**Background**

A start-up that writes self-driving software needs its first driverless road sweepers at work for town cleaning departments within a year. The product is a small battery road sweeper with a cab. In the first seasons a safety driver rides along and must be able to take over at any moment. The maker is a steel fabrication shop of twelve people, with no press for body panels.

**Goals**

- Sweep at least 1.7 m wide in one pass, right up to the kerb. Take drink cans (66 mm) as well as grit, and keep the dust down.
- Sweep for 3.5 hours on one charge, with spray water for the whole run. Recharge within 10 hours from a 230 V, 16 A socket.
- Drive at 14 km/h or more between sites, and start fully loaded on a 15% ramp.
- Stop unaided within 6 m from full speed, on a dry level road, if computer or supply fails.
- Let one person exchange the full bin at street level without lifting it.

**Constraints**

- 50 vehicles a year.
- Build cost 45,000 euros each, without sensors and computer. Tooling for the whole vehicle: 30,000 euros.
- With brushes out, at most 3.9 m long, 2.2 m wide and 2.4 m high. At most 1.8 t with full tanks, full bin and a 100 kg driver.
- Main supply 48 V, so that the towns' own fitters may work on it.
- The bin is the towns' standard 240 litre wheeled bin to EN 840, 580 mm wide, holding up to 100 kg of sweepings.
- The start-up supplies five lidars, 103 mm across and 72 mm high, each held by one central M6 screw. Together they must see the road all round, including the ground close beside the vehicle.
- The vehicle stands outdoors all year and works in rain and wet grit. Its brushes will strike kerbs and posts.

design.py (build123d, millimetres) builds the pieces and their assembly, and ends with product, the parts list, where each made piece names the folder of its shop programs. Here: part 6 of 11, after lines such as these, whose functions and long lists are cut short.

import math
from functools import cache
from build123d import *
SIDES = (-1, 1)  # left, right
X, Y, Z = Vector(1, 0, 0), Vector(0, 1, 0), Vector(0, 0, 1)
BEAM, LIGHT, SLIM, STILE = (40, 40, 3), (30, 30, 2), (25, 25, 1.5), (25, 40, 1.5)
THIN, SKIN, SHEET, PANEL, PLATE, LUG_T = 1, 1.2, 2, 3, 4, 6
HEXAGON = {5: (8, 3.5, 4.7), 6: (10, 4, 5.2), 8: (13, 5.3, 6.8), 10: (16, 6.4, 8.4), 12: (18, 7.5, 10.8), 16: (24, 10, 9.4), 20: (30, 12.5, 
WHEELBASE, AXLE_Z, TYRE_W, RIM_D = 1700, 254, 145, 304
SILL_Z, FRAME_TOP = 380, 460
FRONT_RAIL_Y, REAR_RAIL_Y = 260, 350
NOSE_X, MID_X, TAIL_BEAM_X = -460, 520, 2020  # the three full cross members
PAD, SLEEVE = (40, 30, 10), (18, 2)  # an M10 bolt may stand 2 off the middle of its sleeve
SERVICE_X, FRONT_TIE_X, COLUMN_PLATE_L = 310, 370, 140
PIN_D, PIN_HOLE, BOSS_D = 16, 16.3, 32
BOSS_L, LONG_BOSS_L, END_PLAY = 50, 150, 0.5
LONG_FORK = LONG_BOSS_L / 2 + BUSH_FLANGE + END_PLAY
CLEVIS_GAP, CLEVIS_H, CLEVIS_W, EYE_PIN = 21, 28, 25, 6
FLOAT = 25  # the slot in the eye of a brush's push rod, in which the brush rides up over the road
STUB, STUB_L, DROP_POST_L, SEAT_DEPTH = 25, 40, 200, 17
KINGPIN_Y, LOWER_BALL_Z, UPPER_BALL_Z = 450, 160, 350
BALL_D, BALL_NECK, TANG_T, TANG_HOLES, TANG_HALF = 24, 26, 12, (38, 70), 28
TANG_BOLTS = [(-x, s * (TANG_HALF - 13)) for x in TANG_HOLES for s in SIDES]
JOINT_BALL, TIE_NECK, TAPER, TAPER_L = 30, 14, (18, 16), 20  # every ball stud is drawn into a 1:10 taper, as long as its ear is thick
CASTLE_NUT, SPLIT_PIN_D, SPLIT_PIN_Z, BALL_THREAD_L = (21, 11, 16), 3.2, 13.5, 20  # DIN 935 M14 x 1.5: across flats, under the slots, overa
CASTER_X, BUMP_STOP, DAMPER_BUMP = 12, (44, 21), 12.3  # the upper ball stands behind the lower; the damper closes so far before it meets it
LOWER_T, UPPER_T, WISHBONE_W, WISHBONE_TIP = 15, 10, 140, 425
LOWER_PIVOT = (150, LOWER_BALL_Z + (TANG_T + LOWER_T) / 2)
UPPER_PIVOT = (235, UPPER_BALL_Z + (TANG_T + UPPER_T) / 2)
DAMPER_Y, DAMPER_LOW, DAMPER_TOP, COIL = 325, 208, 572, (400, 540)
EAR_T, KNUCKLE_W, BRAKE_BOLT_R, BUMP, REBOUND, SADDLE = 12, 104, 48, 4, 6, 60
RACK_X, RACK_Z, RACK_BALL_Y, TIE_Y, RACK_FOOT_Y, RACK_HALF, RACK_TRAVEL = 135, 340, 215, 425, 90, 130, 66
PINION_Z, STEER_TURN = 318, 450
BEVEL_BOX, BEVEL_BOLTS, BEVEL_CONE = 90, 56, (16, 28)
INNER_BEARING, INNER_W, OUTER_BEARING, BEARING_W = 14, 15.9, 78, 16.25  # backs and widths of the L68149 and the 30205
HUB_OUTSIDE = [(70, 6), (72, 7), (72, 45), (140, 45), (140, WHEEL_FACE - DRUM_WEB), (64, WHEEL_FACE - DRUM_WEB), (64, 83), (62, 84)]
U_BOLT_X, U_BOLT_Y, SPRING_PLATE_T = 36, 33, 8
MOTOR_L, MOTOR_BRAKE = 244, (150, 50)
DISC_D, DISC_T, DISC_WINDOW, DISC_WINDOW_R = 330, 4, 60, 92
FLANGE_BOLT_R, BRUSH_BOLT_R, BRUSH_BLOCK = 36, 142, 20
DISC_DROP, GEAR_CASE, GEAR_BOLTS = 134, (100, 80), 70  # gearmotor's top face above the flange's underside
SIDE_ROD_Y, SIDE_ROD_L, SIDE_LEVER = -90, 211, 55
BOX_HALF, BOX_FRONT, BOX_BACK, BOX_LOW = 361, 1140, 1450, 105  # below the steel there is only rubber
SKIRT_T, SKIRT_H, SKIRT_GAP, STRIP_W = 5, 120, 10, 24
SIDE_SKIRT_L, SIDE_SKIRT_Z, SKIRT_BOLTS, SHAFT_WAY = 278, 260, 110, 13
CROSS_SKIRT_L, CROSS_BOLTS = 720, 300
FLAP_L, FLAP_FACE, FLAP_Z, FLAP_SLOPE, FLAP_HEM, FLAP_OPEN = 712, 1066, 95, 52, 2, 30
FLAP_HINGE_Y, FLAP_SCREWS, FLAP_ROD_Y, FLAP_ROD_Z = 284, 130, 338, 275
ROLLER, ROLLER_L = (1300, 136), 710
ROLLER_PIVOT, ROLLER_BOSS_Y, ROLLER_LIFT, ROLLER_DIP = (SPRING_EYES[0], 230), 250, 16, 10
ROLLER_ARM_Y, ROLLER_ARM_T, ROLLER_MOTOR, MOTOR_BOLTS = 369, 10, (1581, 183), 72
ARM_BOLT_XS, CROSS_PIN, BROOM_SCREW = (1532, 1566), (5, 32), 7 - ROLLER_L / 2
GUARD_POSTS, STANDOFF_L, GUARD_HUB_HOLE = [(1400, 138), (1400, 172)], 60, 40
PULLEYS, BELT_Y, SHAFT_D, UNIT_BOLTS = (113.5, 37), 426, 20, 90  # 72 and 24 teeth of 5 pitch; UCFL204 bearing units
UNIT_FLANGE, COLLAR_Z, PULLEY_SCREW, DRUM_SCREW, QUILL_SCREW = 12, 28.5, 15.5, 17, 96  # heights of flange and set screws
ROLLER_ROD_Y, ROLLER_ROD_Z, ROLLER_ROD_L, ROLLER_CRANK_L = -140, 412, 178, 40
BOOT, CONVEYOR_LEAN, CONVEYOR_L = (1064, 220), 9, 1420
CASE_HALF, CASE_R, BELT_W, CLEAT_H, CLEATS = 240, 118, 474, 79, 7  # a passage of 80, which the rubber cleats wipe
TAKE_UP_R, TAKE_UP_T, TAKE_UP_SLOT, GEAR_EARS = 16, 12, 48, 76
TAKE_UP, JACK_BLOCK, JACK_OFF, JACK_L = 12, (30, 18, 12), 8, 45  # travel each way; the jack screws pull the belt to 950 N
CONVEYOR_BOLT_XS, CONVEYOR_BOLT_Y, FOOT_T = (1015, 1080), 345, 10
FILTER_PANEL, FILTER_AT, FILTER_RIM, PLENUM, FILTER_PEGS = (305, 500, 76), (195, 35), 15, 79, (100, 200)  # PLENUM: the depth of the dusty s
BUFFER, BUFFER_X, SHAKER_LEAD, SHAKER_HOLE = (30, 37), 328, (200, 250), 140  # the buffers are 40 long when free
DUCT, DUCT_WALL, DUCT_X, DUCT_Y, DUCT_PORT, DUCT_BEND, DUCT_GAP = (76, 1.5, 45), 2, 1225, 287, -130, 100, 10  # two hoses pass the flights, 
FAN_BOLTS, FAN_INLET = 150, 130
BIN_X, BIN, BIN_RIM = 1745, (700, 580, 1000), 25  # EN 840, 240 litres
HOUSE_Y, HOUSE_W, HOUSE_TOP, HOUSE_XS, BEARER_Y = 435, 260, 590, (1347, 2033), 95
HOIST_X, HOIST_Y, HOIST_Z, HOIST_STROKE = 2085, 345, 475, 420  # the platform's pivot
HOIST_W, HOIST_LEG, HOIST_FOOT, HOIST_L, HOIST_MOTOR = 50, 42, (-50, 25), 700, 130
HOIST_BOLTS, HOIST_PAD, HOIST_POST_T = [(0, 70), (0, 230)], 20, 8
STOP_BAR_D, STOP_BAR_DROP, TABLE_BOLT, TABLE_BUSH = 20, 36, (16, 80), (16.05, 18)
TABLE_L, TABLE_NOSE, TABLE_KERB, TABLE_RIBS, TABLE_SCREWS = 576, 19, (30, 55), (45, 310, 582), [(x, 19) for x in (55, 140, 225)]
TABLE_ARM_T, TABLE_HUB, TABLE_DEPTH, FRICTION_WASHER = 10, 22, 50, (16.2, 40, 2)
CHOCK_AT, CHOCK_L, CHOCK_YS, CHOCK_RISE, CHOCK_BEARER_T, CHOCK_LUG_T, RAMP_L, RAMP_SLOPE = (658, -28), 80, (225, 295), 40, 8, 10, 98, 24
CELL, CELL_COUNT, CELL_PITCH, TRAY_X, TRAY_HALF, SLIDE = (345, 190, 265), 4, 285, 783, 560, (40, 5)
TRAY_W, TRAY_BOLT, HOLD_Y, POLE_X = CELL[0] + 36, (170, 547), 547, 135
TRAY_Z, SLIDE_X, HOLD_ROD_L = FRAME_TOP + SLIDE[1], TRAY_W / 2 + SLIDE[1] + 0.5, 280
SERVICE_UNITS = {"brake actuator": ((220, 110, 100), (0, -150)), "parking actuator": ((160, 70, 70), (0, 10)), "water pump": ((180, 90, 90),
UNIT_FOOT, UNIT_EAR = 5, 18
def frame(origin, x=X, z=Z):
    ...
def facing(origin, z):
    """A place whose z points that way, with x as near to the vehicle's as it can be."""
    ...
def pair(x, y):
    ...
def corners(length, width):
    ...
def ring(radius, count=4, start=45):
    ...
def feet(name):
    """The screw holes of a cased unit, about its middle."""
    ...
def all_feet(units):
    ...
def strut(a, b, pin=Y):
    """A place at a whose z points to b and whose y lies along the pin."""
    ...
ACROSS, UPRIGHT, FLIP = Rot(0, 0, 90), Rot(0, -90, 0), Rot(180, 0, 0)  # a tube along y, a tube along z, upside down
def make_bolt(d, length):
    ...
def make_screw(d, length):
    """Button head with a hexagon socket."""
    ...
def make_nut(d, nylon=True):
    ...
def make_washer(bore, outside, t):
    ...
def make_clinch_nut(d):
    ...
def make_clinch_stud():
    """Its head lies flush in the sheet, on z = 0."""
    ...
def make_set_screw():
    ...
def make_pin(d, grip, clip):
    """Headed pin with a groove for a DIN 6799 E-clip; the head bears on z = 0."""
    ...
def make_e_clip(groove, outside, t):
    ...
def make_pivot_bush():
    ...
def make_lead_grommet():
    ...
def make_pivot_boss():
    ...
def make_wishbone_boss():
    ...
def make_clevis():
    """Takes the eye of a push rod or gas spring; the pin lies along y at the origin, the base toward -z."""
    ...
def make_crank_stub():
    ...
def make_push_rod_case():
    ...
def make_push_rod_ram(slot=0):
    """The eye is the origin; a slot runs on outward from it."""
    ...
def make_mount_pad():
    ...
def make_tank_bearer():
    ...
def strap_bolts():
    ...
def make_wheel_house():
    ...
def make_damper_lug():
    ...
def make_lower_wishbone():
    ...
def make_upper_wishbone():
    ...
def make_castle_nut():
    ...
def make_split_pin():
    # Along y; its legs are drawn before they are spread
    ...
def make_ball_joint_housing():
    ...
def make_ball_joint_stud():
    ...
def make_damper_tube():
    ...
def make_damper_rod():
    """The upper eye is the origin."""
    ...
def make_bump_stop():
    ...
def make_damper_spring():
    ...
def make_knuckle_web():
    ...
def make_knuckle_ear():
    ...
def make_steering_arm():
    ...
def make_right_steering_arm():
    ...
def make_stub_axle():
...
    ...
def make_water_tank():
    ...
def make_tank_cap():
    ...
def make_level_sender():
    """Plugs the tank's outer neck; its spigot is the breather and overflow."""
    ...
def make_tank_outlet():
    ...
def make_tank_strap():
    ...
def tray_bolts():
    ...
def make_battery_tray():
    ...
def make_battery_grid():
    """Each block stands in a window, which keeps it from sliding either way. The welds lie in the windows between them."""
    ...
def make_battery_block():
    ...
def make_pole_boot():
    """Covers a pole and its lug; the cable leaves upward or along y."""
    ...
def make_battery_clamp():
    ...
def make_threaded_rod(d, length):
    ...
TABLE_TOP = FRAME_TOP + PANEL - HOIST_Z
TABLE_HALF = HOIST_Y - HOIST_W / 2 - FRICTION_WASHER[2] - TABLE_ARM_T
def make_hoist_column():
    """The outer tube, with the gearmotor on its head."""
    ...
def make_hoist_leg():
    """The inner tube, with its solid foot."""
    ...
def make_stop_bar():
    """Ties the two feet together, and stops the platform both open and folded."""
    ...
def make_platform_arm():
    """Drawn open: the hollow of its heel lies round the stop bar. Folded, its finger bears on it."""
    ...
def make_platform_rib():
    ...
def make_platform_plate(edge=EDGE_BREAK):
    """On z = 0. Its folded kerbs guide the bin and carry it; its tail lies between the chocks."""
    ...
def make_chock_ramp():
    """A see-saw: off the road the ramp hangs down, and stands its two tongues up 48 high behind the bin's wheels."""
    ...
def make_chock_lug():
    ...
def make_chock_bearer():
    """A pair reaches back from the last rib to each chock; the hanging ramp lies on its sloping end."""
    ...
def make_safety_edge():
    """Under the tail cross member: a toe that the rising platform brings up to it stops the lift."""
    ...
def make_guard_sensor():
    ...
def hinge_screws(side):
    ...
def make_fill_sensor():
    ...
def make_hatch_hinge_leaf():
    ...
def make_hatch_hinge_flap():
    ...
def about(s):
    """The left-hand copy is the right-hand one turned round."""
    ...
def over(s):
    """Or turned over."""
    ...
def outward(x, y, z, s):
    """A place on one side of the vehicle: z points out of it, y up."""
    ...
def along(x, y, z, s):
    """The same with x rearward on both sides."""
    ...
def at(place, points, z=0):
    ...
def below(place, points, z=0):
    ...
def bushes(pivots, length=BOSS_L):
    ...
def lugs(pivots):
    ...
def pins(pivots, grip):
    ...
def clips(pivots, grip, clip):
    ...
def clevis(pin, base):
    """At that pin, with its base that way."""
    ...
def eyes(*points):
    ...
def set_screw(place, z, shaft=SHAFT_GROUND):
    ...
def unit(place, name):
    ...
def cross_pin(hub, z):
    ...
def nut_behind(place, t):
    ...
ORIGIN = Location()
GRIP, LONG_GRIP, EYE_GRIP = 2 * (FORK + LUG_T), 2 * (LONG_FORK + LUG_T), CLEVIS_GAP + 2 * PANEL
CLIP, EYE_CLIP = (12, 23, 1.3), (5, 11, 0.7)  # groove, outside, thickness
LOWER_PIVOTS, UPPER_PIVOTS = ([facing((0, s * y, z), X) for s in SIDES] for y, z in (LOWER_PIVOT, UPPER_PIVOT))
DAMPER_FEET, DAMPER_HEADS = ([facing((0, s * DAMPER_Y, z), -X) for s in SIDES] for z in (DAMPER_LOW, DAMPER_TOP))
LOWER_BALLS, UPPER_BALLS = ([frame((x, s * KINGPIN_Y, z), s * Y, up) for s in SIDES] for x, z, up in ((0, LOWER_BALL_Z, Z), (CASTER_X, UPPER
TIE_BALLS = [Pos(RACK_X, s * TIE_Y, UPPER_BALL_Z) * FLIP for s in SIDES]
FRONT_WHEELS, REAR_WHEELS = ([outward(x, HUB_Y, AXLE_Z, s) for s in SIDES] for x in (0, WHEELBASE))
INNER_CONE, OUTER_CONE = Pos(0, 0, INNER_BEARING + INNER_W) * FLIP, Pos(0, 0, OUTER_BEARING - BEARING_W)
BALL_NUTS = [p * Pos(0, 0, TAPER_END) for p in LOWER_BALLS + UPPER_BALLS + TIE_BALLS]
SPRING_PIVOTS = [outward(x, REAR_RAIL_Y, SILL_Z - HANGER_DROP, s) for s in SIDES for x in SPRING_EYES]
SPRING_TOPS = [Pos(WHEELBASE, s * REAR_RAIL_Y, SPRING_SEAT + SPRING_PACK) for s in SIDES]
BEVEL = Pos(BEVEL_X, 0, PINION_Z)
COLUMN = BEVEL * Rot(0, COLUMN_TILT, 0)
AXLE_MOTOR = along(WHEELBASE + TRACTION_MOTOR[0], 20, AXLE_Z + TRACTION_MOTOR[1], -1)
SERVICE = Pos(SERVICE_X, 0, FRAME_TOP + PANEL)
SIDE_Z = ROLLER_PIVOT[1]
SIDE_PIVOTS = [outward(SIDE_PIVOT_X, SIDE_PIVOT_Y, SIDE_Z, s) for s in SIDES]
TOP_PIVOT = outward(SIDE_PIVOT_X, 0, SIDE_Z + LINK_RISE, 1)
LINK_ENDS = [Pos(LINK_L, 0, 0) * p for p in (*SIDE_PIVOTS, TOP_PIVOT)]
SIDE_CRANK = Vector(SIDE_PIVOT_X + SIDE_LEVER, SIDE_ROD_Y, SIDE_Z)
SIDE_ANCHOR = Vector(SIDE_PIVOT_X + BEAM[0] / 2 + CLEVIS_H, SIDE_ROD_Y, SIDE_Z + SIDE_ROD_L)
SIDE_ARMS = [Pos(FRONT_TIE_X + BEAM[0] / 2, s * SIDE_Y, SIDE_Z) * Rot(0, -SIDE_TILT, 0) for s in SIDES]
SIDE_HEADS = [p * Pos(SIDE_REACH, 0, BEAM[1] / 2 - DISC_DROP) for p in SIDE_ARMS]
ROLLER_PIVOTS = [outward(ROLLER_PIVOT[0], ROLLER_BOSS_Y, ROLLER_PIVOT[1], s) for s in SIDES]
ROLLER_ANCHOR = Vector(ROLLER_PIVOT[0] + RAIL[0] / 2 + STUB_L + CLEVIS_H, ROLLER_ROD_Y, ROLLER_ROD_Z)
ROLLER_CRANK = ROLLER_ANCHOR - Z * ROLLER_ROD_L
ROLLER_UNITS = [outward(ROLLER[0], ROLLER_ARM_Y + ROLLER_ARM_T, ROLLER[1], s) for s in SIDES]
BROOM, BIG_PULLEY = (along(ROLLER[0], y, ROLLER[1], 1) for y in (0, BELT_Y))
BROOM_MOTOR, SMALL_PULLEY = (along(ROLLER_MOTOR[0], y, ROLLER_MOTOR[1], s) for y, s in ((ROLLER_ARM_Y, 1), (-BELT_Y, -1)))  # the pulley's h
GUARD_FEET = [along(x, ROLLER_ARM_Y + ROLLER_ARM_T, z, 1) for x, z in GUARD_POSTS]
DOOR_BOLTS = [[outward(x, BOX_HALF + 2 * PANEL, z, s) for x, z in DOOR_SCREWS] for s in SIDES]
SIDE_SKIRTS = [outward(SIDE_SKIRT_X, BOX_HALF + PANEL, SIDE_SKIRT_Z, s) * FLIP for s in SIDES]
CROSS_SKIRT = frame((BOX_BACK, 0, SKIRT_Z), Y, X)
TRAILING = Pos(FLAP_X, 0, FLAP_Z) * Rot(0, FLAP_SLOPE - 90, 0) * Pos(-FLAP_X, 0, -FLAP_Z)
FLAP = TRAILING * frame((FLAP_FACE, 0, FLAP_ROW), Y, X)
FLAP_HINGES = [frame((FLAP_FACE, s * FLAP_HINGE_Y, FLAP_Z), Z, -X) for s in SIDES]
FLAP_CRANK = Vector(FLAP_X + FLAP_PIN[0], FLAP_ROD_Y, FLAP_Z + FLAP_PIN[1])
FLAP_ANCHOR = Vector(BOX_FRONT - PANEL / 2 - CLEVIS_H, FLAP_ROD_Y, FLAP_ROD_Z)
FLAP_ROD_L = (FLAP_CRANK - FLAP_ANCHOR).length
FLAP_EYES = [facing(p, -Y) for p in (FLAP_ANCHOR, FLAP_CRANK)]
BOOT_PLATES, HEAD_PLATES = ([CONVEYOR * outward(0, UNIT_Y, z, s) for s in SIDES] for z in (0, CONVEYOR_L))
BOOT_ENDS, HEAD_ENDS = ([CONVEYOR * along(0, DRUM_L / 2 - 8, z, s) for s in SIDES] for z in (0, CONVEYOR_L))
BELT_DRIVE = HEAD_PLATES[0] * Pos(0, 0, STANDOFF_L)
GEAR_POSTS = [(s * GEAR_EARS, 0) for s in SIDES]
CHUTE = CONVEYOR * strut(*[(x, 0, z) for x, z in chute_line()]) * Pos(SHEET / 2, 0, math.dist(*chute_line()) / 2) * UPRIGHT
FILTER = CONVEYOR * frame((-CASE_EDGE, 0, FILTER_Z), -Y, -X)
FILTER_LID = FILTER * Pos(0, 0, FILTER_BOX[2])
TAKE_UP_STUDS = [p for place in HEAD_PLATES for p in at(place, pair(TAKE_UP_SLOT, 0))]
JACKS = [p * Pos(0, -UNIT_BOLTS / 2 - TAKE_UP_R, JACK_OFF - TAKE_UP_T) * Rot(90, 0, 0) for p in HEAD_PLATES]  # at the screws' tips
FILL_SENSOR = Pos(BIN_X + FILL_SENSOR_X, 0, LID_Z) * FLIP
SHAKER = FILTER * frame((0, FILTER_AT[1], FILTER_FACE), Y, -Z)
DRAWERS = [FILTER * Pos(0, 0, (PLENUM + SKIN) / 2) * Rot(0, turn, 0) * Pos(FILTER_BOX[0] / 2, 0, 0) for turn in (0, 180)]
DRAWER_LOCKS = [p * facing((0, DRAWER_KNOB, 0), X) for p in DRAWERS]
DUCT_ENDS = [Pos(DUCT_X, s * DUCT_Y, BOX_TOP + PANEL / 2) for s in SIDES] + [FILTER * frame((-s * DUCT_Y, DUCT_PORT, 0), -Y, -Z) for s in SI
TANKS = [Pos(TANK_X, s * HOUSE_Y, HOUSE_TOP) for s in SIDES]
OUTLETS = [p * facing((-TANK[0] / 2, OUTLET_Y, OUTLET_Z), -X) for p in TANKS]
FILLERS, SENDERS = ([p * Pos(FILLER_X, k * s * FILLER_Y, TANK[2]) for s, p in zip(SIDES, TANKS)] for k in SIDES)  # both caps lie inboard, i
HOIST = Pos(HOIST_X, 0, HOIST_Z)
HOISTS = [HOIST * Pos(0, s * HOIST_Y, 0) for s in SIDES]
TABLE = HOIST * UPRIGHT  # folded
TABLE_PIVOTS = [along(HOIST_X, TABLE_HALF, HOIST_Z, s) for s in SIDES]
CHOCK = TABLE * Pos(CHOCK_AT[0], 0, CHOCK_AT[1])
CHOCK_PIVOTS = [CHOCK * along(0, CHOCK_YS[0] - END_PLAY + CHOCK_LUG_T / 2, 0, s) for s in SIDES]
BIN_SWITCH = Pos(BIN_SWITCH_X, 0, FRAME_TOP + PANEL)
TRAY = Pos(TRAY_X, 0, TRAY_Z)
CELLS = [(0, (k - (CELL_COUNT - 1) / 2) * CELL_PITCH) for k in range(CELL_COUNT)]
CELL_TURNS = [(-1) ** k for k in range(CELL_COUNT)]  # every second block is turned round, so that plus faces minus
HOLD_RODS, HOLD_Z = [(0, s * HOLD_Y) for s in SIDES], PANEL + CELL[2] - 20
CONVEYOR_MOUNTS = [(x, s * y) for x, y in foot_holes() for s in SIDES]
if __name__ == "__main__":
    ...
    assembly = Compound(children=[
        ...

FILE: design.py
        *[Pos(0, s * HOUSE_Y, 0) * make_wheel_house() for s in SIDES],  # Wheel house
        *[Pos(0, s * HOUSE_Y + k * BEARER_Y, HOUSE_TOP - PANEL - LIGHT[1] / 2) * make_tank_bearer() for s in SIDES for k in SIDES],  # Tank bearer
        *[Pos(0, s * (BOX_HALF + PANEL / 2), 0) * make_pickup_side() for s in SIDES],  # Pickup side
        *[nut_behind(p, 2 * PANEL) * make_clinch_nut(6) for side in DOOR_BOLTS for p in side],  # Clinch nut M6
        ORIGIN * make_pickup_hood(),  # Pickup hood-1
        *[p * UPRIGHT * make_dust_spigot() for p in DUCT_ENDS[:2]],  # Dust spigot
        *[p * make_clinch_nut(6) for p in below(CROSS_SKIRT, row(CROSS_BOLTS), -PANEL)],  # Clinch nut M6
        Pos(0, CHEEK_W / 2 - BOX_HALF, 0) * make_pickup_front(),  # Pickup front-1
        Pos(0, BOX_HALF - CHEEK_W / 2, 0) * make_pickup_front(),  # Pickup front-2

        # Front suspension
        *[Pos(0, 0, UPPER_PIVOT[1]) * over(s) * make_upper_wishbone() for s in SIDES],  # Upper wishbone
        *[p * make_wishbone_boss() for p in UPPER_PIVOTS],  # Wishbone boss
        *[p * make_pivot_bush() for p in bushes(UPPER_PIVOTS, LONG_BOSS_L)],  # Pivot bush
        *[p * make_pin(PIN_D, LONG_GRIP, CLIP) for p in pins(UPPER_PIVOTS, LONG_GRIP)],  # Long pin
        *[p * make_e_clip(*CLIP) for p in clips(UPPER_PIVOTS, LONG_GRIP, CLIP)],  # E-clip 12
        *[Pos(p.position) * ACROSS * make_damper_tube() for p in DAMPER_FEET],  # Damper tube
        *[Pos(p.position) * ACROSS * make_damper_rod() for p in DAMPER_HEADS],  # Damper rod
        *[Pos(0, s * DAMPER_Y, COIL[0]) * make_damper_spring() for s in SIDES],  # Damper spring
        *[Pos(0, s * DAMPER_Y, COIL[1] - BUMP_STOP[1]) * make_bump_stop() for s in SIDES],  # Bump stop
        *[p * make_pin(PIN_D, GRIP, CLIP) for p in pins(DAMPER_HEADS, GRIP)],  # Pivot pin
        *[p * make_e_clip(*CLIP) for p in clips(DAMPER_HEADS, GRIP, CLIP)],  # E-clip 12
        *[Pos(0, 0, LOWER_PIVOT[1]) * about(s) * make_lower_wishbone() for s in SIDES],  # Lower wishbone
        *[p * make_wishbone_boss() for p in LOWER_PIVOTS],  # Wishbone boss
        *[p * make_damper_lug() for p in lugs(DAMPER_FEET)],  # Damper lug
        *[p * make_pivot_bush() for p in bushes(LOWER_PIVOTS, LONG_BOSS_L)],  # Pivot bush
        *[p * make_pin(PIN_D, LONG_GRIP, CLIP) for p in pins(LOWER_PIVOTS, LONG_GRIP)],  # Long pin
        *[p * make_e_clip(*CLIP) for p in clips(LOWER_PIVOTS, LONG_GRIP, CLIP)],  # E-clip 12
        *[p * make_pin(PIN_D, GRIP, CLIP) for p in pins(DAMPER_FEET, GRIP)],  # Pivot pin
        *[p * make_e_clip(*CLIP) for p in clips(DAMPER_FEET, GRIP, CLIP)],  # E-clip 12

        # Steering gear
        BEVEL * make_bevel_box(),  # Bevel box-1
        COLUMN * make_bevel_input(),  # Bevel input-1
        BEVEL * make_bevel_output(),  # Bevel output-1
        *[p * make_bolt(8, 20) for p in at(BEVEL * frame((0, 0, 0), Y, -X), corners(BEVEL_BOLTS, BEVEL_BOLTS), BEVEL_BOX / 2 + LUG_T)],  # Bolt M8x20
        Pos(0, 0, PINION_Z) * make_steering_shaft(),  # Steering shaft-1
        Pos(RACK_X, 0, RACK_Z) * make_rack_housing(),  # Rack housing-1
        *[outward(RACK_X, RACK_HALF, RACK_Z, s) * make_rack_boot() for s in SIDES],  # Rack boot
        Pos(RACK_X, 0, RACK_Z) * make_rack(),  # Rack-1
        Pos(RACK_X, 0, PINION_Z) * make_pinion(),  # Pinion-1
        *[set_screw(Pos(0, 0, PINION_Z) * p, 0, 12) * make_set_screw() for p in STEER_SCREWS],  # Set screw
        *[frame((RACK_X, s * RACK_BALL_Y, RACK_Z), s * Y) * make_tie_rod() for s in SIDES],  # Tie rod
        *[p * make_tie_rod_stud() for p in TIE_BALLS],  # Tie rod stud
        *[facing((LONG_FORK, s * RACK_FOOT_Y, RACK_Z), -X) * make_bolt(10, 25) for s in SIDES],  # Bolt M10x25

        # Knuckles and hubs
        *[p * Pos(0, 0, -EAR_T / 2) * make_knuckle_web() for p in FRONT_WHEELS],  # Knuckle web
        *[p * make_stub_axle() for p in FRONT_WHEELS],  # Stub axle
        *[Pos(0, s * KINGPIN_Y, LOWER_BALL_Z + BALL_NECK + TAPER_L / 2) * about(s) * make_knuckle_ear() for s in SIDES],  # Knuckle ear
        Pos(0, -KINGPIN_Y, UPPER_BALL_Z - BALL_NECK - TAPER_L / 2) * FLIP * make_steering_arm(),  # Steering arm-1
        Pos(0, KINGPIN_Y, UPPER_BALL_Z - BALL_NECK - TAPER_L / 2) * make_right_steering_arm(),  # Right steering arm-1
        *[p * make_ball_joint_housing() for p in LOWER_BALLS],  # Ball joint housing
        *[p * make_ball_joint_housing() for p in UPPER_BALLS],  # Ball joint housing
        *[p * make_ball_joint_stud() for p in LOWER_BALLS + UPPER_BALLS],  # Ball joint stud
        *[p * make_castle_nut() for p in BALL_NUTS],  # Castle nut
        *[p * make_bolt(10, 20) for ball in UPPER_BALLS for p in below(ball, TANG_BOLTS, -TANG_T / 2 - UPPER_T)],  # Bolt M10x20
        *[p * make_bolt(10, 25) for ball in LOWER_BALLS for p in at(ball, TANG_BOLTS, TANG_T / 2 + LOWER_T)],  # Bolt M10x25
        *[p * Pos(0, 0, SPLIT_PIN_Z) * make_split_pin() for p in BALL_NUTS],  # Split pin
        *[p * make_front_brake() for p in FRONT_WHEELS],  # Front brake
        *[p * make_bolt(10, 20) for wheel in FRONT_WHEELS for p in at(wheel, ring(BRAKE_BOLT_R), 4)],  # Bolt M10x20
        *[p * make_front_hub() for p in FRONT_WHEELS],  # Front hub
        *[p * INNER_CONE * make_inner_cup() for p in FRONT_WHEELS],  # Inner cup
        *[p * INNER_CONE * make_inner_cone() for p in FRONT_WHEELS],  # Inner cone
        *[p * OUTER_CONE * make_bearing_cup() for p in FRONT_WHEELS],  # Bearing cup
        *[p * OUTER_CONE * make_bearing_cone() for p in FRONT_WHEELS],  # Bearing cone
        *[p * Pos(0, 0, 6.5) * make_hub_seal() for p in FRONT_WHEELS],  # Hub seal
        *[p * Pos(0, 0, OUTER_BEARING) * make_washer(21, 37, 3) for p in FRONT_WHEELS],  # Washer M20
        *[p * Pos(0, 0, OUTER_BEARING + 3 + k * HEXAGON[20][2]) * make_nut(20, False) for k in range(2) for p in FRONT_WHEELS],  # Hub nut
        *[p * Pos(0, 0, HUB_OUTSIDE[-1][1]) * make_hub_cap() for p in FRONT_WHEELS],  # Hub cap

        # The roller's push rod, and the rear axle
        strut(ROLLER_ANCHOR, ROLLER_CRANK) * make_push_rod_case(),  # Push rod case-1
        strut(ROLLER_ANCHOR, ROLLER_CRANK) * Pos(0, 0, ROLLER_ROD_L) * make_push_rod_ram(FLOAT),  # Push rod ram-1
        *[p * make_pin(EYE_PIN, EYE_GRIP, EYE_CLIP) for p in pins(eyes(ROLLER_ANCHOR), EYE_GRIP)],  # Eye pin
        *[p * make_e_clip(*EYE_CLIP) for p in clips(eyes(ROLLER_ANCHOR), EYE_GRIP, EYE_CLIP)],  # E-clip 5
        *[Pos(WHEELBASE, s * REAR_RAIL_Y, 0) * make_leaf_spring() for s in SIDES],  # Leaf spring
        *[p * make_pin(PIN_D, GRIP, CLIP) for p in pins(SPRING_PIVOTS, GRIP)],  # Pivot pin
        *[p * make_e_clip(*CLIP) for p in clips(SPRING_PIVOTS, GRIP, CLIP)],  # E-clip 12
        Pos(WHEELBASE, 0, AXLE_Z) * make_axle_housing(),  # Axle housing-1
        AXLE_MOTOR * make_traction_motor(),  # Traction motor-1
        AXLE_MOTOR * Pos(0, 0, MOTOR_L) * make_motor_brake(),  # Motor brake-1
        *[p * make_half_shaft() for p in REAR_WHEELS],  # Half shaft
        *[p * Pos(0, 0, SPRING_PLATE_T / 2) * make_spring_plate() for p in SPRING_TOPS],  # Spring plate
        *[Pos(WHEELBASE, s * REAR_RAIL_Y + k * U_BOLT_Y, AXLE_Z) * make_u_bolt() for s in SIDES for k in SIDES],  # U-bolt
        *[p * make_nut(10) for top in SPRING_TOPS for p in at(top, corners(2 * U_BOLT_X, 2 * U_BOLT_Y), SPRING_PLATE_T)],  # Lock nut M10
        unit(SERVICE, "brake actuator") * make_brake_actuator(),  # Brake actuator-1
        unit(SERVICE, "parking actuator") * make_parking_actuator(),  # Parking actuator-1
        unit(SERVICE, "water pump") * make_water_pump(),  # Water pump-1
        *[p * make_bolt(6, 12) for p in at(SERVICE, all_feet(SERVICE_UNITS), UNIT_FOOT)],  # Bolt M6x12

        # Roller: it slides on from the left, through the pickup's side
        *[Pos(0, s * (BOX_HALF + 1.5 * PANEL), 0) * make_pickup_door() for s in SIDES],  # Pickup door
        *[p * make_clinch_nut(6) for place in SIDE_SKIRTS for p in below(place, row(SKIRT_BOLTS), -PANEL)],  # Clinch nut M6
        *[Pos(0, s * (BOX_HALF + PANEL - SKIRT_T / 2), 0) * make_side_skirt() for s in SIDES],  # Side skirt
        *[p * Pos(0, 0, SKIRT_T + PANEL / 2) * make_side_clamp_strip() for p in SIDE_SKIRTS],  # Side clamp strip
        *[p * make_bolt(6, 16) for p in at(SIDE_SKIRTS[1], row(SKIRT_BOLTS), SKIRT_T + PANEL)],  # Bolt M6x16
        *[p * make_bolt(6, 12) for p in DOOR_BOLTS[1]],  # Bolt M6x12
        Pos(ROLLER_PIVOT[0], 0, ROLLER_TUBE_Z) * ACROSS * make_roller_cross_tube(),  # Roller cross tube-1
        *[p * make_pivot_boss() for p in ROLLER_PIVOTS],  # Pivot boss
        Pos(0, ROLLER_ARM_T / 2 - ROLLER_ARM_Y, 0) * make_roller_tube_cap(),  # Roller tube cap-1
        Pos(0, ROLLER_ARM_Y + ROLLER_ARM_T / 2, 0) * make_roller_motor_arm(),  # Roller motor arm-1
        Pos(ROLLER_PIVOT[0] + BEAM[0] / 2, ROLLER_ROD_Y, ROLLER_TUBE_Z) * make_roller_crank(),  # Roller crank-1
        Pos(ROLLER_CRANK.X - CLEVIS_H - STUB / 2, ROLLER_ROD_Y, ROLLER_TUBE_Z + LIGHT[1] / 2) * UPRIGHT * make_crank_stub(),  # Crank stub-2
        clevis(ROLLER_CRANK, -X) * make_clevis(),  # Clevis-5
        *[p * make_pivot_bush() for p in bushes(ROLLER_PIVOTS)],  # Pivot bush
        BROOM_MOTOR * make_roller_motor(),  # Roller motor-1
        BROOM_MOTOR * make_roller_motor_shaft(),  # Roller motor shaft-1
        *[p * make_washer(8.4, 16, 1.6) for p in at(BROOM_MOTOR, ring(MOTOR_BOLTS / 2), ROLLER_ARM_T)],  # Washer M8
        *[p * make_bolt(8, 20) for p in at(BROOM_MOTOR, ring(MOTOR_BOLTS / 2), ROLLER_ARM_T + 1.6)],  # Bolt M8x20
        *[p * make_pin(PIN_D, GRIP, CLIP) for p in pins(ROLLER_PIVOTS, GRIP)],  # Pivot pin
        *[p * make_e_clip(*CLIP) for p in clips(ROLLER_PIVOTS, GRIP, CLIP)],  # E-clip 12
        *[p * make_pin(EYE_PIN, EYE_GRIP, EYE_CLIP) for p in pins(eyes(ROLLER_CRANK), EYE_GRIP)],  # Eye pin
        *[p * make_e_clip(*EYE_CLIP) for p in clips(eyes(ROLLER_CRANK), EYE_GRIP, EYE_CLIP)],  # E-clip 5
        ROLLER_UNITS[1] * make_bearing_unit_housing(),  # Bearing unit housing-1
        ROLLER_UNITS[1] * make_bearing_unit_ring(),  # Bearing unit ring-1
        *[p * make_washer(10.5, 20, 2) for p in at(ROLLER_UNITS[1], unit_holes(), UNIT_FLANGE)],  # Washer M10
        *[p * make_bolt(10, 25) for p in at(ROLLER_UNITS[1], unit_holes(), UNIT_FLANGE + 2)],  # Bolt M10x25
        Pos(ROLLER[0], 0, ROLLER[1]) * ACROSS * make_roller_shaft(),  # Roller shaft-1
        BROOM * make_roller_brush(),  # Roller brush-1
        BIG_PULLEY * make_roller_pulley(),  # Roller pulley-1
        SMALL_PULLEY * make_motor_pulley(),  # Motor pulley-1
        *[set_screw(p, z) * make_set_screw() for p, z in ((BROOM, BROOM_SCREW), (ROLLER_UNITS[1], COLLAR_Z), (BIG_PULLEY, PULLEY_SCREW))],  # Set screw
        *[cross_pin(p, z) * make_cross_pin() for p, z in ((BROOM, BROOM_SCREW), (BIG_PULLEY, PULLEY_SCREW))],  # Cross pin
        set_screw(SMALL_PULLEY, PULLEY_SCREW, 14) * make_set_screw(),  # Set screw-6
        Pos(0, BELT_Y, 0) * make_roller_belt(),  # Roller belt-1
        *[p * make_standoff(8, STANDOFF_L, ROLLER_ARM_T - 1) for p in GUARD_FEET],  # Standoff
        frame((0, ROLLER_ARM_Y + ROLLER_ARM_T + STANDOFF_L + SKIN, 0), X, -Y) * make_belt_guard(),  # Belt guard-1
        *[p * Pos(0, 0, STANDOFF_L + SKIN) * make_bolt(8, 12) for p in GUARD_FEET],  # Bolt M8x12
        *[p * make_bolt(6, 16) for p in at(SIDE_SKIRTS[0], row(SKIRT_BOLTS), SKIRT_T + PANEL)],  # Bolt M6x16
        *[p * make_bolt(6, 12) for p in DOOR_BOLTS[0]],  # Bolt M6x12
        Pos(0, -ROLLER_ARM_Y - ROLLER_ARM_T / 2, 0) * make_roller_arm(),  # Roller arm-1
        ROLLER_UNITS[0] * make_bearing_unit_housing(),  # Bearing unit housing-2
        ROLLER_UNITS[0] * make_bearing_unit_ring(),  # Bearing unit ring-2
        *[p * make_washer(10.5, 20, 2) for p in at(ROLLER_UNITS[0], unit_holes(), UNIT_FLANGE)],  # Washer M10
        *[p * make_bolt(10, 25) for p in at(ROLLER_UNITS[0], unit_holes(), UNIT_FLANGE + 2)],  # Bolt M10x25
        *[outward(x, ROLLER_ARM_Y + ROLLER_ARM_T, z, -1) * make_bolt(10, 20) for x, z in ARM_BOLTS],  # Bolt M10x20
        set_screw(ROLLER_UNITS[0], COLLAR_Z) * make_set_screw(),  # Set screw-7
        CROSS_SKIRT * Pos(0, 0, SKIRT_T / 2) * make_cross_skirt(),  # Cross skirt-1
        CROSS_SKIRT * Pos(0, 0, SKIRT_T + PANEL / 2) * make_cross_clamp_strip(),  # Cross clamp strip-1
        *[p * make_bolt(6, 16) for p in at(CROSS_SKIRT, row(CROSS_BOLTS), SKIRT_T + PANEL)],  # Bolt M6x16

        # Litter flap
        FLAP * Pos(0, 0, PANEL / 2) * make_flap_bar(),  # Flap bar-1
        *[p * make_clinch_nut(5) for p in below(FLAP, row(FLAP_SCREWS))],  # Clinch nut M5
        clevis(FLAP_ANCHOR, X) * make_clevis(),  # Clevis-6
        *[Pos(FLAP_X, FLAP_ROD_Y + s * (CLEVIS_GAP + PANEL) / 2, FLAP_Z) * make_flap_crank() for s in SIDES],  # Flap crank
        FLAP * Pos(0, 0, 1.5 * PANEL) * make_flap_rubber(),  # Flap rubber-1
        FLAP * Pos(0, 0, 2.5 * PANEL) * make_flap_bar(),  # Flap bar-2
        *[p * make_hatch_hinge_leaf() for p in FLAP_HINGES],  # Hatch hinge leaf
        *[TRAILING * p * make_hatch_hinge_flap() for p in FLAP_HINGES],  # Hatch hinge flap
        *[p * make_screw(5, 16) for p in at(FLAP, row(FLAP_SCREWS) + flap_hinge_holes(), 3 * PANEL)],  # Screw M5x16
        *[p * make_screw(5, 8) for place in FLAP_HINGES for p in below(place, hinge_screws(1), -PANEL)],  # Screw M5x8
        strut(FLAP_ANCHOR, FLAP_CRANK, -Y) * make_push_rod_case(),  # Push rod case-2
        strut(FLAP_ANCHOR, FLAP_CRANK, -Y) * Pos(0, 0, FLAP_ROD_L) * make_push_rod_ram(),  # Flap rod ram-1
        *[p * make_pin(EYE_PIN, EYE_GRIP, EYE_CLIP) for p in pins(FLAP_EYES, EYE_GRIP)],  # Eye pin
        *[p * make_e_clip(*EYE_CLIP) for p in clips(FLAP_EYES, EYE_GRIP, EYE_CLIP)],  # E-clip 5

        # Conveyor and filter
        CONVEYOR * make_conveyor_front(),  # Conveyor front-1
        *[CONVEYOR * Pos(0, s * (CASE_HALF + PANEL / 2), 0) * make_conveyor_side() for s in SIDES],  # Conveyor side
        *[CONVEYOR * outward(x, CASE_HALF, z, s) * FLIP * make_clinch_nut(6) for s in SIDES for x, z in BACK_SCREWS],  # Clinch nut M6
        CHUTE * make_chute_roof(),  # Chute roof-1
        Pos(BIN_X, 0, LID_Z) * make_bin_lid(),  # Bin lid-1
        *[Pos(0, 0, FRAME_TOP + FOOT_T / 2) * over(s) * make_conveyor_foot() for s in SIDES],  # Conveyor foot
        *[Pos(sum(CONVEYOR_BOLT_XS) / 2, s * (CASE_HALF + PANEL), FRAME_TOP + FOOT_T) * about(s) * make_conveyor_gusset() for s in SIDES],  # Conveyor gusset
        FILTER * make_filter_box(),  # Filter box-1
        FILTER * Pos(-FILTER_HALF - SKIN / 2, 0, 0) * make_filter_end(),  # Filter end-1
        FILTER * Pos(FILTER_HALF + SKIN / 2, 0, 0) * make_filter_end(),  # Filter end-2
        FILTER * Pos(0, 0, PLENUM) * make_filter_seat(),  # Filter seat-1

        *[p * make_standoff(8, STANDOFF_L, ROLLER_ARM_T - 1) for p in at(FILTER, filter_pegs(), PLENUM + SEAT_T)],  # Standoff
        *[p * make_nut(8) for p in below(FILTER, filter_pegs(), PLENUM)],  # Lock nut M8
        *[p * UPRIGHT * make_dust_spigot() for p in DUCT_ENDS[2:]],  # Dust spigot
        *[p * ACROSS * make_mount_pad() for p in at(FILTER_LID, knob_points(), -PAD[2] / 2)],  # Mount pad
        *[p * Pos(0, 0, -SKIN - PAD[2] / 2) * make_mount_pad() for p in DRAWER_LOCKS],  # Mount pad
        Pos(BIN_X, 0, LID_Z) * make_bin_seal(),  # Bin seal-1
        FILL_SENSOR * make_fill_sensor(),  # Fill sensor-1
        nut_behind(FILL_SENSOR, SHEET) * make_nut(8),  # Lock nut M8-9
        *[p * Pos(0, 0, -TAKE_UP_T / 2) * make_boot_pad() for p in BOOT_PLATES],  # Boot pad
        *[p * Pos(0, 0, -TAKE_UP_T / 2) * make_take_up_plate() for p in HEAD_PLATES],  # Take-up plate
        *[p * Pos(0, 0, -TAKE_UP_T - PANEL) * make_clinch_stud() for p in TAKE_UP_STUDS],  # Clinch stud
        *[p * make_washer(8.4, 16, 1.6) for p in TAKE_UP_STUDS],  # Washer M8
        *[p * Pos(0, 0, 1.6) * make_nut(8) for p in TAKE_UP_STUDS],  # Lock nut M8
        *[p * Pos(0, 0, TAKE_UP + JACK_BLOCK[2] / 2) * make_jack_block() for p in JACKS],  # Jack block
        *[p * Pos(0, 0, TAKE_UP + JACK_BLOCK[2]) * make_nut(8) for p in JACKS],  # Lock nut M8
        *[p * Pos(0, 0, JACK_L) * make_bolt(8, JACK_L) for p in JACKS],  # Bolt M8x45
        *[p * ACROSS * make_bearing_unit_housing() for p in BOOT_PLATES + HEAD_PLATES],  # Bearing unit housing
        *[p * make_bearing_unit_ring() for p in BOOT_PLATES],  # Bearing unit ring
        *[p * make_bearing_unit_ring() for p in HEAD_PLATES],  # Bearing unit ring
        *[p * make_washer(10.5, 20, 2) for place in BOOT_PLATES + HEAD_PLATES for p in at(place * ACROSS, unit_holes(), UNIT_FLANGE)],  # Washer M10
        *[p * make_bolt(10, 25) for place in BOOT_PLATES + HEAD_PLATES for p in at(place * ACROSS, unit_holes(), UNIT_FLANGE + 2)],  # Bolt M10x25
        CONVEYOR * ACROSS * make_drum_tube(),  # Drum tube-1
        *[p * make_drum_end() for p in BOOT_ENDS],  # Drum end
        CONVEYOR * Pos(0, 0, CONVEYOR_L) * ACROSS * make_drum_tube(),  # Drum tube-2
        *[p * make_drum_end() for p in HEAD_ENDS],  # Drum end
        *[CONVEYOR * along(0, 0, z, 1) * make_drum_lagging() for z in (0, CONVEYOR_L)],  # Drum lagging
        CONVEYOR * ACROSS * make_boot_shaft(),  # Boot shaft-1
        CONVEYOR * Pos(0, 0, CONVEYOR_L) * ACROSS * make_head_shaft(),  # Head shaft-1
        *[set_screw(p, z) * make_set_screw() for places, z in ((BOOT_ENDS, DRUM_SCREW), (BOOT_PLATES, COLLAR_Z)) for p in places],  # Set screw
        *[set_screw(p, z) * make_set_screw() for places, z in ((HEAD_ENDS, DRUM_SCREW), (HEAD_PLATES, COLLAR_Z)) for p in places],  # Set screw
        cross_pin(HEAD_ENDS[0], DRUM_SCREW) * FLIP * make_cross_pin(),  # Cross pin-3
        CONVEYOR * make_conveyor_belt(),  # Conveyor belt-1
        CONVEYOR * make_conveyor_back(),  # Conveyor back-1
        *[CONVEYOR * outward(x, CASE_HALF + PANEL + THIN, z, s) * make_bolt(6, 12) for s in SIDES for x, z in BACK_SCREWS],  # Bolt M6x12
        *[p * make_standoff(8, STANDOFF_L, ROLLER_ARM_T - 1) for p in at(HEAD_PLATES[0], GEAR_POSTS)],  # Standoff
        BELT_DRIVE * make_conveyor_gearmotor(),  # Conveyor gearmotor-1
        BELT_DRIVE * make_conveyor_quill(),  # Conveyor quill-1
        *[p * make_bolt(8, 20) for p in at(BELT_DRIVE, GEAR_POSTS, 8)],  # Bolt M8x20
        set_screw(BELT_DRIVE, QUILL_SCREW) * make_set_screw(),  # Set screw-16
        cross_pin(BELT_DRIVE, QUILL_SCREW) * make_cross_pin(),  # Cross pin-4
        SHAKER * make_filter_shaker(),  # Filter shaker-1
        FILTER * Pos(0, 0, FILTER_FACE) * make_shaker_frame(),  # Shaker frame-1
        *[p * make_bolt(8, 20) for p in at(SHAKER, feet("shaker"), UNIT_FOOT)],  # Bolt M8x20
        *[p * make_nut(8) for p in below(SHAKER, feet("shaker"), -LUG_T)],  # Lock nut M8
        *[p * make_shaker_buffer() for p in at(FILTER_LID, buffer_points(), -BUFFER[1])],  # Shaker buffer
        *[p * make_bolt(8, 12) for p in at(FILTER_LID, buffer_points(), PANEL)],  # Bolt M8x12
        *[p * make_panel_filter() for p in at(FILTER, pair(*FILTER_AT), PLENUM + SEAT_T)],  # Panel filter
        FILTER_LID * Pos(0, 0, PANEL / 2) * make_filter_lid(),  # Filter lid-1
        FILTER_LID * make_lid_seal(),  # Lid seal-1
        FILTER_LID * Pos(*SHAKER_LEAD, PANEL / 2) * make_lead_grommet(),  # Lead grommet-1
        FILTER_LID * Pos(0, 0, PANEL) * make_fan_housing(),  # Fan housing-1
        FILTER_LID * Pos(0, 0, PANEL) * make_fan_wheel(),  # Fan wheel-1
        *[p * make_bolt(6, 12) for p in below(FILTER_LID, corners(FAN_BOLTS, FAN_BOLTS))],  # Bolt M6x12
        *[p * make_star_knob() for p in at(FILTER_LID, knob_points(), PANEL)],  # Star knob
        *[p * frame((-DRAWER_L / 2, FILTER_FLOOR, 0), X, Y) * make_dust_drawer() for p in DRAWERS],  # Dust drawer
        *[p * make_drawer_front() for p in DRAWERS],  # Drawer front
        *[p * Pos(0, 0, SHEET) * make_star_knob() for p in DRAWER_LOCKS],  # Star knob
        *[Pos(0, s * DUCT_Y, 0) * make_dust_hose() for s in SIDES],  # Dust hose
        *[p * Pos(0, 0, DUCT_GAP + 16) * make_hose_clip() for p in DUCT_ENDS],  # Hose clip
        *[p * make_washer(10.5, 30, 2.5) for p in below(ORIGIN, CONVEYOR_MOUNTS, SILL_Z)],  # Large washer M10
        *[p * make_bolt(10, 100) for p in below(ORIGIN, CONVEYOR_MOUNTS, SILL_Z - 2.5)],  # Bolt M10x100

        # Side discs
        Pos(FRONT_TIE_X, 0, SIDE_Z) * ACROSS * make_side_cross_tube(),  # Side cross tube-1
        *[Pos(p.position) * make_side_link() for p in SIDE_PIVOTS],  # Side link
        *[p * make_pivot_boss() for p in SIDE_PIVOTS],  # Pivot boss
        *[p * make_side_arm() for p in SIDE_ARMS],  # Side arm
        *[p * Pos(0, 0, DISC_DROP + LUG_T / 2) * make_side_motor_plate() for p in SIDE_HEADS],  # Side motor plate
        Pos(SIDE_CRANK.X + CLEVIS_H + LIGHT[0] / 2, 0, SIDE_Z) * ACROSS * make_link_tie(),  # Link tie-1
        clevis(SIDE_CRANK, X) * make_clevis(),  # Clevis-7
        Pos(SIDE_ANCHOR.X - CLEVIS_H - STUB / 2, SIDE_ROD_Y, SILL_Z + BEAM[1]) * UPRIGHT * make_crank_stub(),  # Crank stub-3
        *[p * make_top_link_lug() for p in lugs([TOP_PIVOT])],  # Top link lug
        *[p * Rot(0, 90, 0) * make_side_lug() for p in lugs(LINK_ENDS[:2])],  # Side lug
        *[p * make_side_horn() for p in lugs(LINK_ENDS[2:])],  # Side horn
        Pos(TOP_PIVOT.position) * make_side_link(),  # Side link-3
        *[p * make_pivot_boss() for p in (*LINK_ENDS, TOP_PIVOT)],  # Pivot boss
        *[p * make_pivot_bush() for p in bushes([*LINK_ENDS, TOP_PIVOT])],  # Pivot bush
        *[p * make_pin(PIN_D, GRIP, CLIP) for p in pins([*LINK_ENDS, TOP_PIVOT], GRIP)],  # Pivot pin
        *[p * make_e_clip(*CLIP) for p in clips([*LINK_ENDS, TOP_PIVOT], GRIP, CLIP)],  # E-clip 12
        *[p * make_pivot_bush() for p in bushes(SIDE_PIVOTS)],  # Pivot bush
        *[p * Pos(0, 0, DISC_DROP) * about(-1) * make_disc_gearmotor() for p in SIDE_HEADS],  # Disc gearmotor
        *[p * make_disc_spindle() for p in SIDE_HEADS],  # Disc spindle
        *[p * make_bolt(8, 20) for head in SIDE_HEADS for p in at(head, corners(GEAR_BOLTS, GEAR_BOLTS), DISC_DROP + LUG_T)],  # Bolt M8x20
        *[p * make_key() for p in SIDE_HEADS],  # Key
        *[p * make_disc_flange() for p in SIDE_HEADS],  # Disc flange
        *[p * Pos(0, 0, -LUG_T / 2) * make_end_washer() for p in SIDE_HEADS],  # End washer
        *[nut_behind(p, LUG_T) * make_bolt(8, 20) for p in SIDE_HEADS],  # Bolt M8x20
        *[p * Pos(0, 0, -DISC_T / 2) * make_brush_plate() for p in SIDE_HEADS],  # Brush plate
        *[p * Pos(0, 0, -DISC_T) * make_side_brush() for p in SIDE_HEADS],  # Side brush
        *[p * make_bolt(8, 16) for head in SIDE_HEADS for p in at(head, ring(BRUSH_BOLT_R))],  # Bolt M8x16
        *[p * make_bolt(8, 16) for head in SIDE_HEADS for p in below(head, ring(FLANGE_BOLT_R), -DISC_T)],  # Bolt M8x16
        *[p * make_pin(PIN_D, GRIP, CLIP) for p in pins(SIDE_PIVOTS, GRIP)],  # Pivot pin
        *[p * make_e_clip(*CLIP) for p in clips(SIDE_PIVOTS, GRIP, CLIP)],  # E-clip 12
        strut(SIDE_ANCHOR, SIDE_CRANK) * make_push_rod_case(),  # Push rod case-3
        strut(SIDE_ANCHOR, SIDE_CRANK) * Pos(0, 0, (SIDE_CRANK - SIDE_ANCHOR).length - FLOAT) * make_push_rod_ram(FLOAT),  # Push rod ram-2
        *[p * make_pin(EYE_PIN, EYE_GRIP, EYE_CLIP) for p in pins(eyes(SIDE_ANCHOR), EYE_GRIP)],  # Eye pin
        *[p * make_pin(EYE_PIN, EYE_GRIP, EYE_CLIP) for p in pins(eyes(SIDE_CRANK), EYE_GRIP)],  # Eye pin
        *[p * make_e_clip(*EYE_CLIP) for p in clips(eyes(SIDE_ANCHOR), EYE_GRIP, EYE_CLIP)],  # E-clip 5
        *[p * make_e_clip(*EYE_CLIP) for p in clips(eyes(SIDE_CRANK), EYE_GRIP, EYE_CLIP)],  # E-clip 5

        # Battery and water
        TRAY * make_battery_tray(),  # Battery tray-1
        TRAY * Pos(0, 0, PANEL + PLATE / 2) * make_battery_grid(),  # Battery grid-1
        *[p * about(turn) * make_battery_block() for p, turn in zip(at(TRAY, CELLS, PANEL), CELL_TURNS)],  # Battery block
        *[p * Pos(s * POLE_X, 0) * about(-s * turn) * make_pole_boot() for p, turn in zip(at(TRAY, CELLS, HOLD_Z), CELL_TURNS) for s in SIDES],  # Pole boot
        TRAY * Pos(0, 0, HOLD_Z) * make_battery_clamp(),  # Battery clamp-1
        *[p * make_threaded_rod(8, HOLD_ROD_L) for p in at(TRAY, HOLD_RODS, HOLD_ROD_L - 12)],  # Hold-down rod
        *[p * make_nut(8) for p in below(TRAY, HOLD_RODS) + at(TRAY, HOLD_RODS, HOLD_Z + PANEL)],  # Lock nut M8
        *[p * make_bolt(8, 20) for p in at(TRAY, tray_bolts(), PANEL)],  # Bolt M8x20
        *[p * make_nut(8) for p in below(TRAY, tray_bolts(), -SLIDE[1])],  # Lock nut M8
        *[p * make_water_tank() for p in TANKS],  # Water tank
        *[p * make_tank_outlet() for p in OUTLETS],  # Tank outlet
        *[p * make_tank_cap() for p in FILLERS],  # Tank cap
        *[p * make_level_sender() for p in SENDERS],  # Level sender
        *[p * make_tank_strap() for p in TANKS],  # Tank strap
        *[p * make_bolt(6, 16) for s in SIDES for p in at(Pos(0, s * HOUSE_Y, HOUSE_TOP), strap_bolts(), SHEET)],  # Bolt M6x16
        *[p * make_nut(6) for s in SIDES for p in below(Pos(0, s * HOUSE_Y, HOUSE_TOP), strap_bolts(), -PANEL)],  # Lock nut M6

        # Bin lift and rear sensors
        *[p * about(s) * make_hoist_column() for s, p in zip(SIDES, HOISTS)],  # Hoist column
        *[p * make_hoist_leg() for p in HOISTS],  # Hoist leg
        *[along(HOIST_X + x, HOIST_Y + HOIST_W / 2 + HOIST_PAD + HOIST_POST_T, HOIST_Z + z, s) * make_bolt(10, 25) for s in SIDES for x, z in HOIST_BOLTS],  # Bolt M10x25
        HOIST * Pos(0, 0, -STOP_BAR_DROP) * ACROSS * make_stop_bar(),  # Stop bar-1
        *[set_screw(p, -STOP_BAR_DROP, STOP_BAR_D) * make_set_screw() for p in HOISTS],  # Set screw
        TABLE * Pos(0, 0, TABLE_TOP - PANEL) * make_platform_plate(),  # Platform plate-1
        *[TABLE * Pos(0, s * (TABLE_HALF + TABLE_ARM_T / 2), 0) * make_platform_arm() for s in SIDES],  # Platform arm
        *[TABLE * Pos(x, 0, TABLE_TOP - PANEL - SLIM[1] / 2) * ACROSS * make_platform_rib() for x in TABLE_RIBS],  # Platform rib
        *[TABLE * along(x, TABLE_HALF - PANEL, z, s) * FLIP * make_bolt(8, 12) for s in SIDES for x, z in TABLE_SCREWS],  # Bolt M8x12
        *[p * make_washer(*TABLE_BUSH, TABLE_ARM_T) for p in TABLE_PIVOTS],  # Platform bush
        *[CHOCK * Pos(0, p.position.Y + s * (EYE_GRIP - CHOCK_BEARER_T) / 2, 0) * make_chock_bearer() for p in CHOCK_PIVOTS for s in SIDES],  # Chock bearer
        CHOCK * make_chock_ramp(),  # Chock ramp-1
        *[CHOCK * Pos(0, p.position.Y, 0) * make_chock_lug() for p in CHOCK_PIVOTS],  # Chock lug
        *[p * make_pin(EYE_PIN, EYE_GRIP, EYE_CLIP) for p in pins(CHOCK_PIVOTS, EYE_GRIP)],  # Eye pin
        *[p * Rot(0, 0, -90 * s) * make_e_clip(*EYE_CLIP) for s, p in zip(SIDES, clips(CHOCK_PIVOTS, EYE_GRIP, EYE_CLIP))],  # E-clip 5
        *[p * Pos(0, 0, z) * make_washer(*FRICTION_WASHER) for p in TABLE_PIVOTS for z in (-FRICTION_WASHER[2], TABLE_ARM_T)],  # Friction washer
        *[nut_behind(p, FRICTION_WASHER[2]) * Rot(0, 0, 30) * make_bolt(*TABLE_BOLT) for p in TABLE_PIVOTS],  # Bolt M16x80
        *[along(HOIST_X, HOIST_Y + HOIST_W / 2, HOIST_Z, s) * make_nut(TABLE_BOLT[0]) for s in SIDES],  # Lock nut M16
        Pos(TAIL_BEAM_X + 6, 0, SILL_Z) * make_safety_edge(),  # Safety edge-1
        BIN_SWITCH * make_guard_sensor(),  # Guard sensor-1
        nut_behind(BIN_SWITCH, PANEL) * make_nut(8),  # Lock nut M8-24
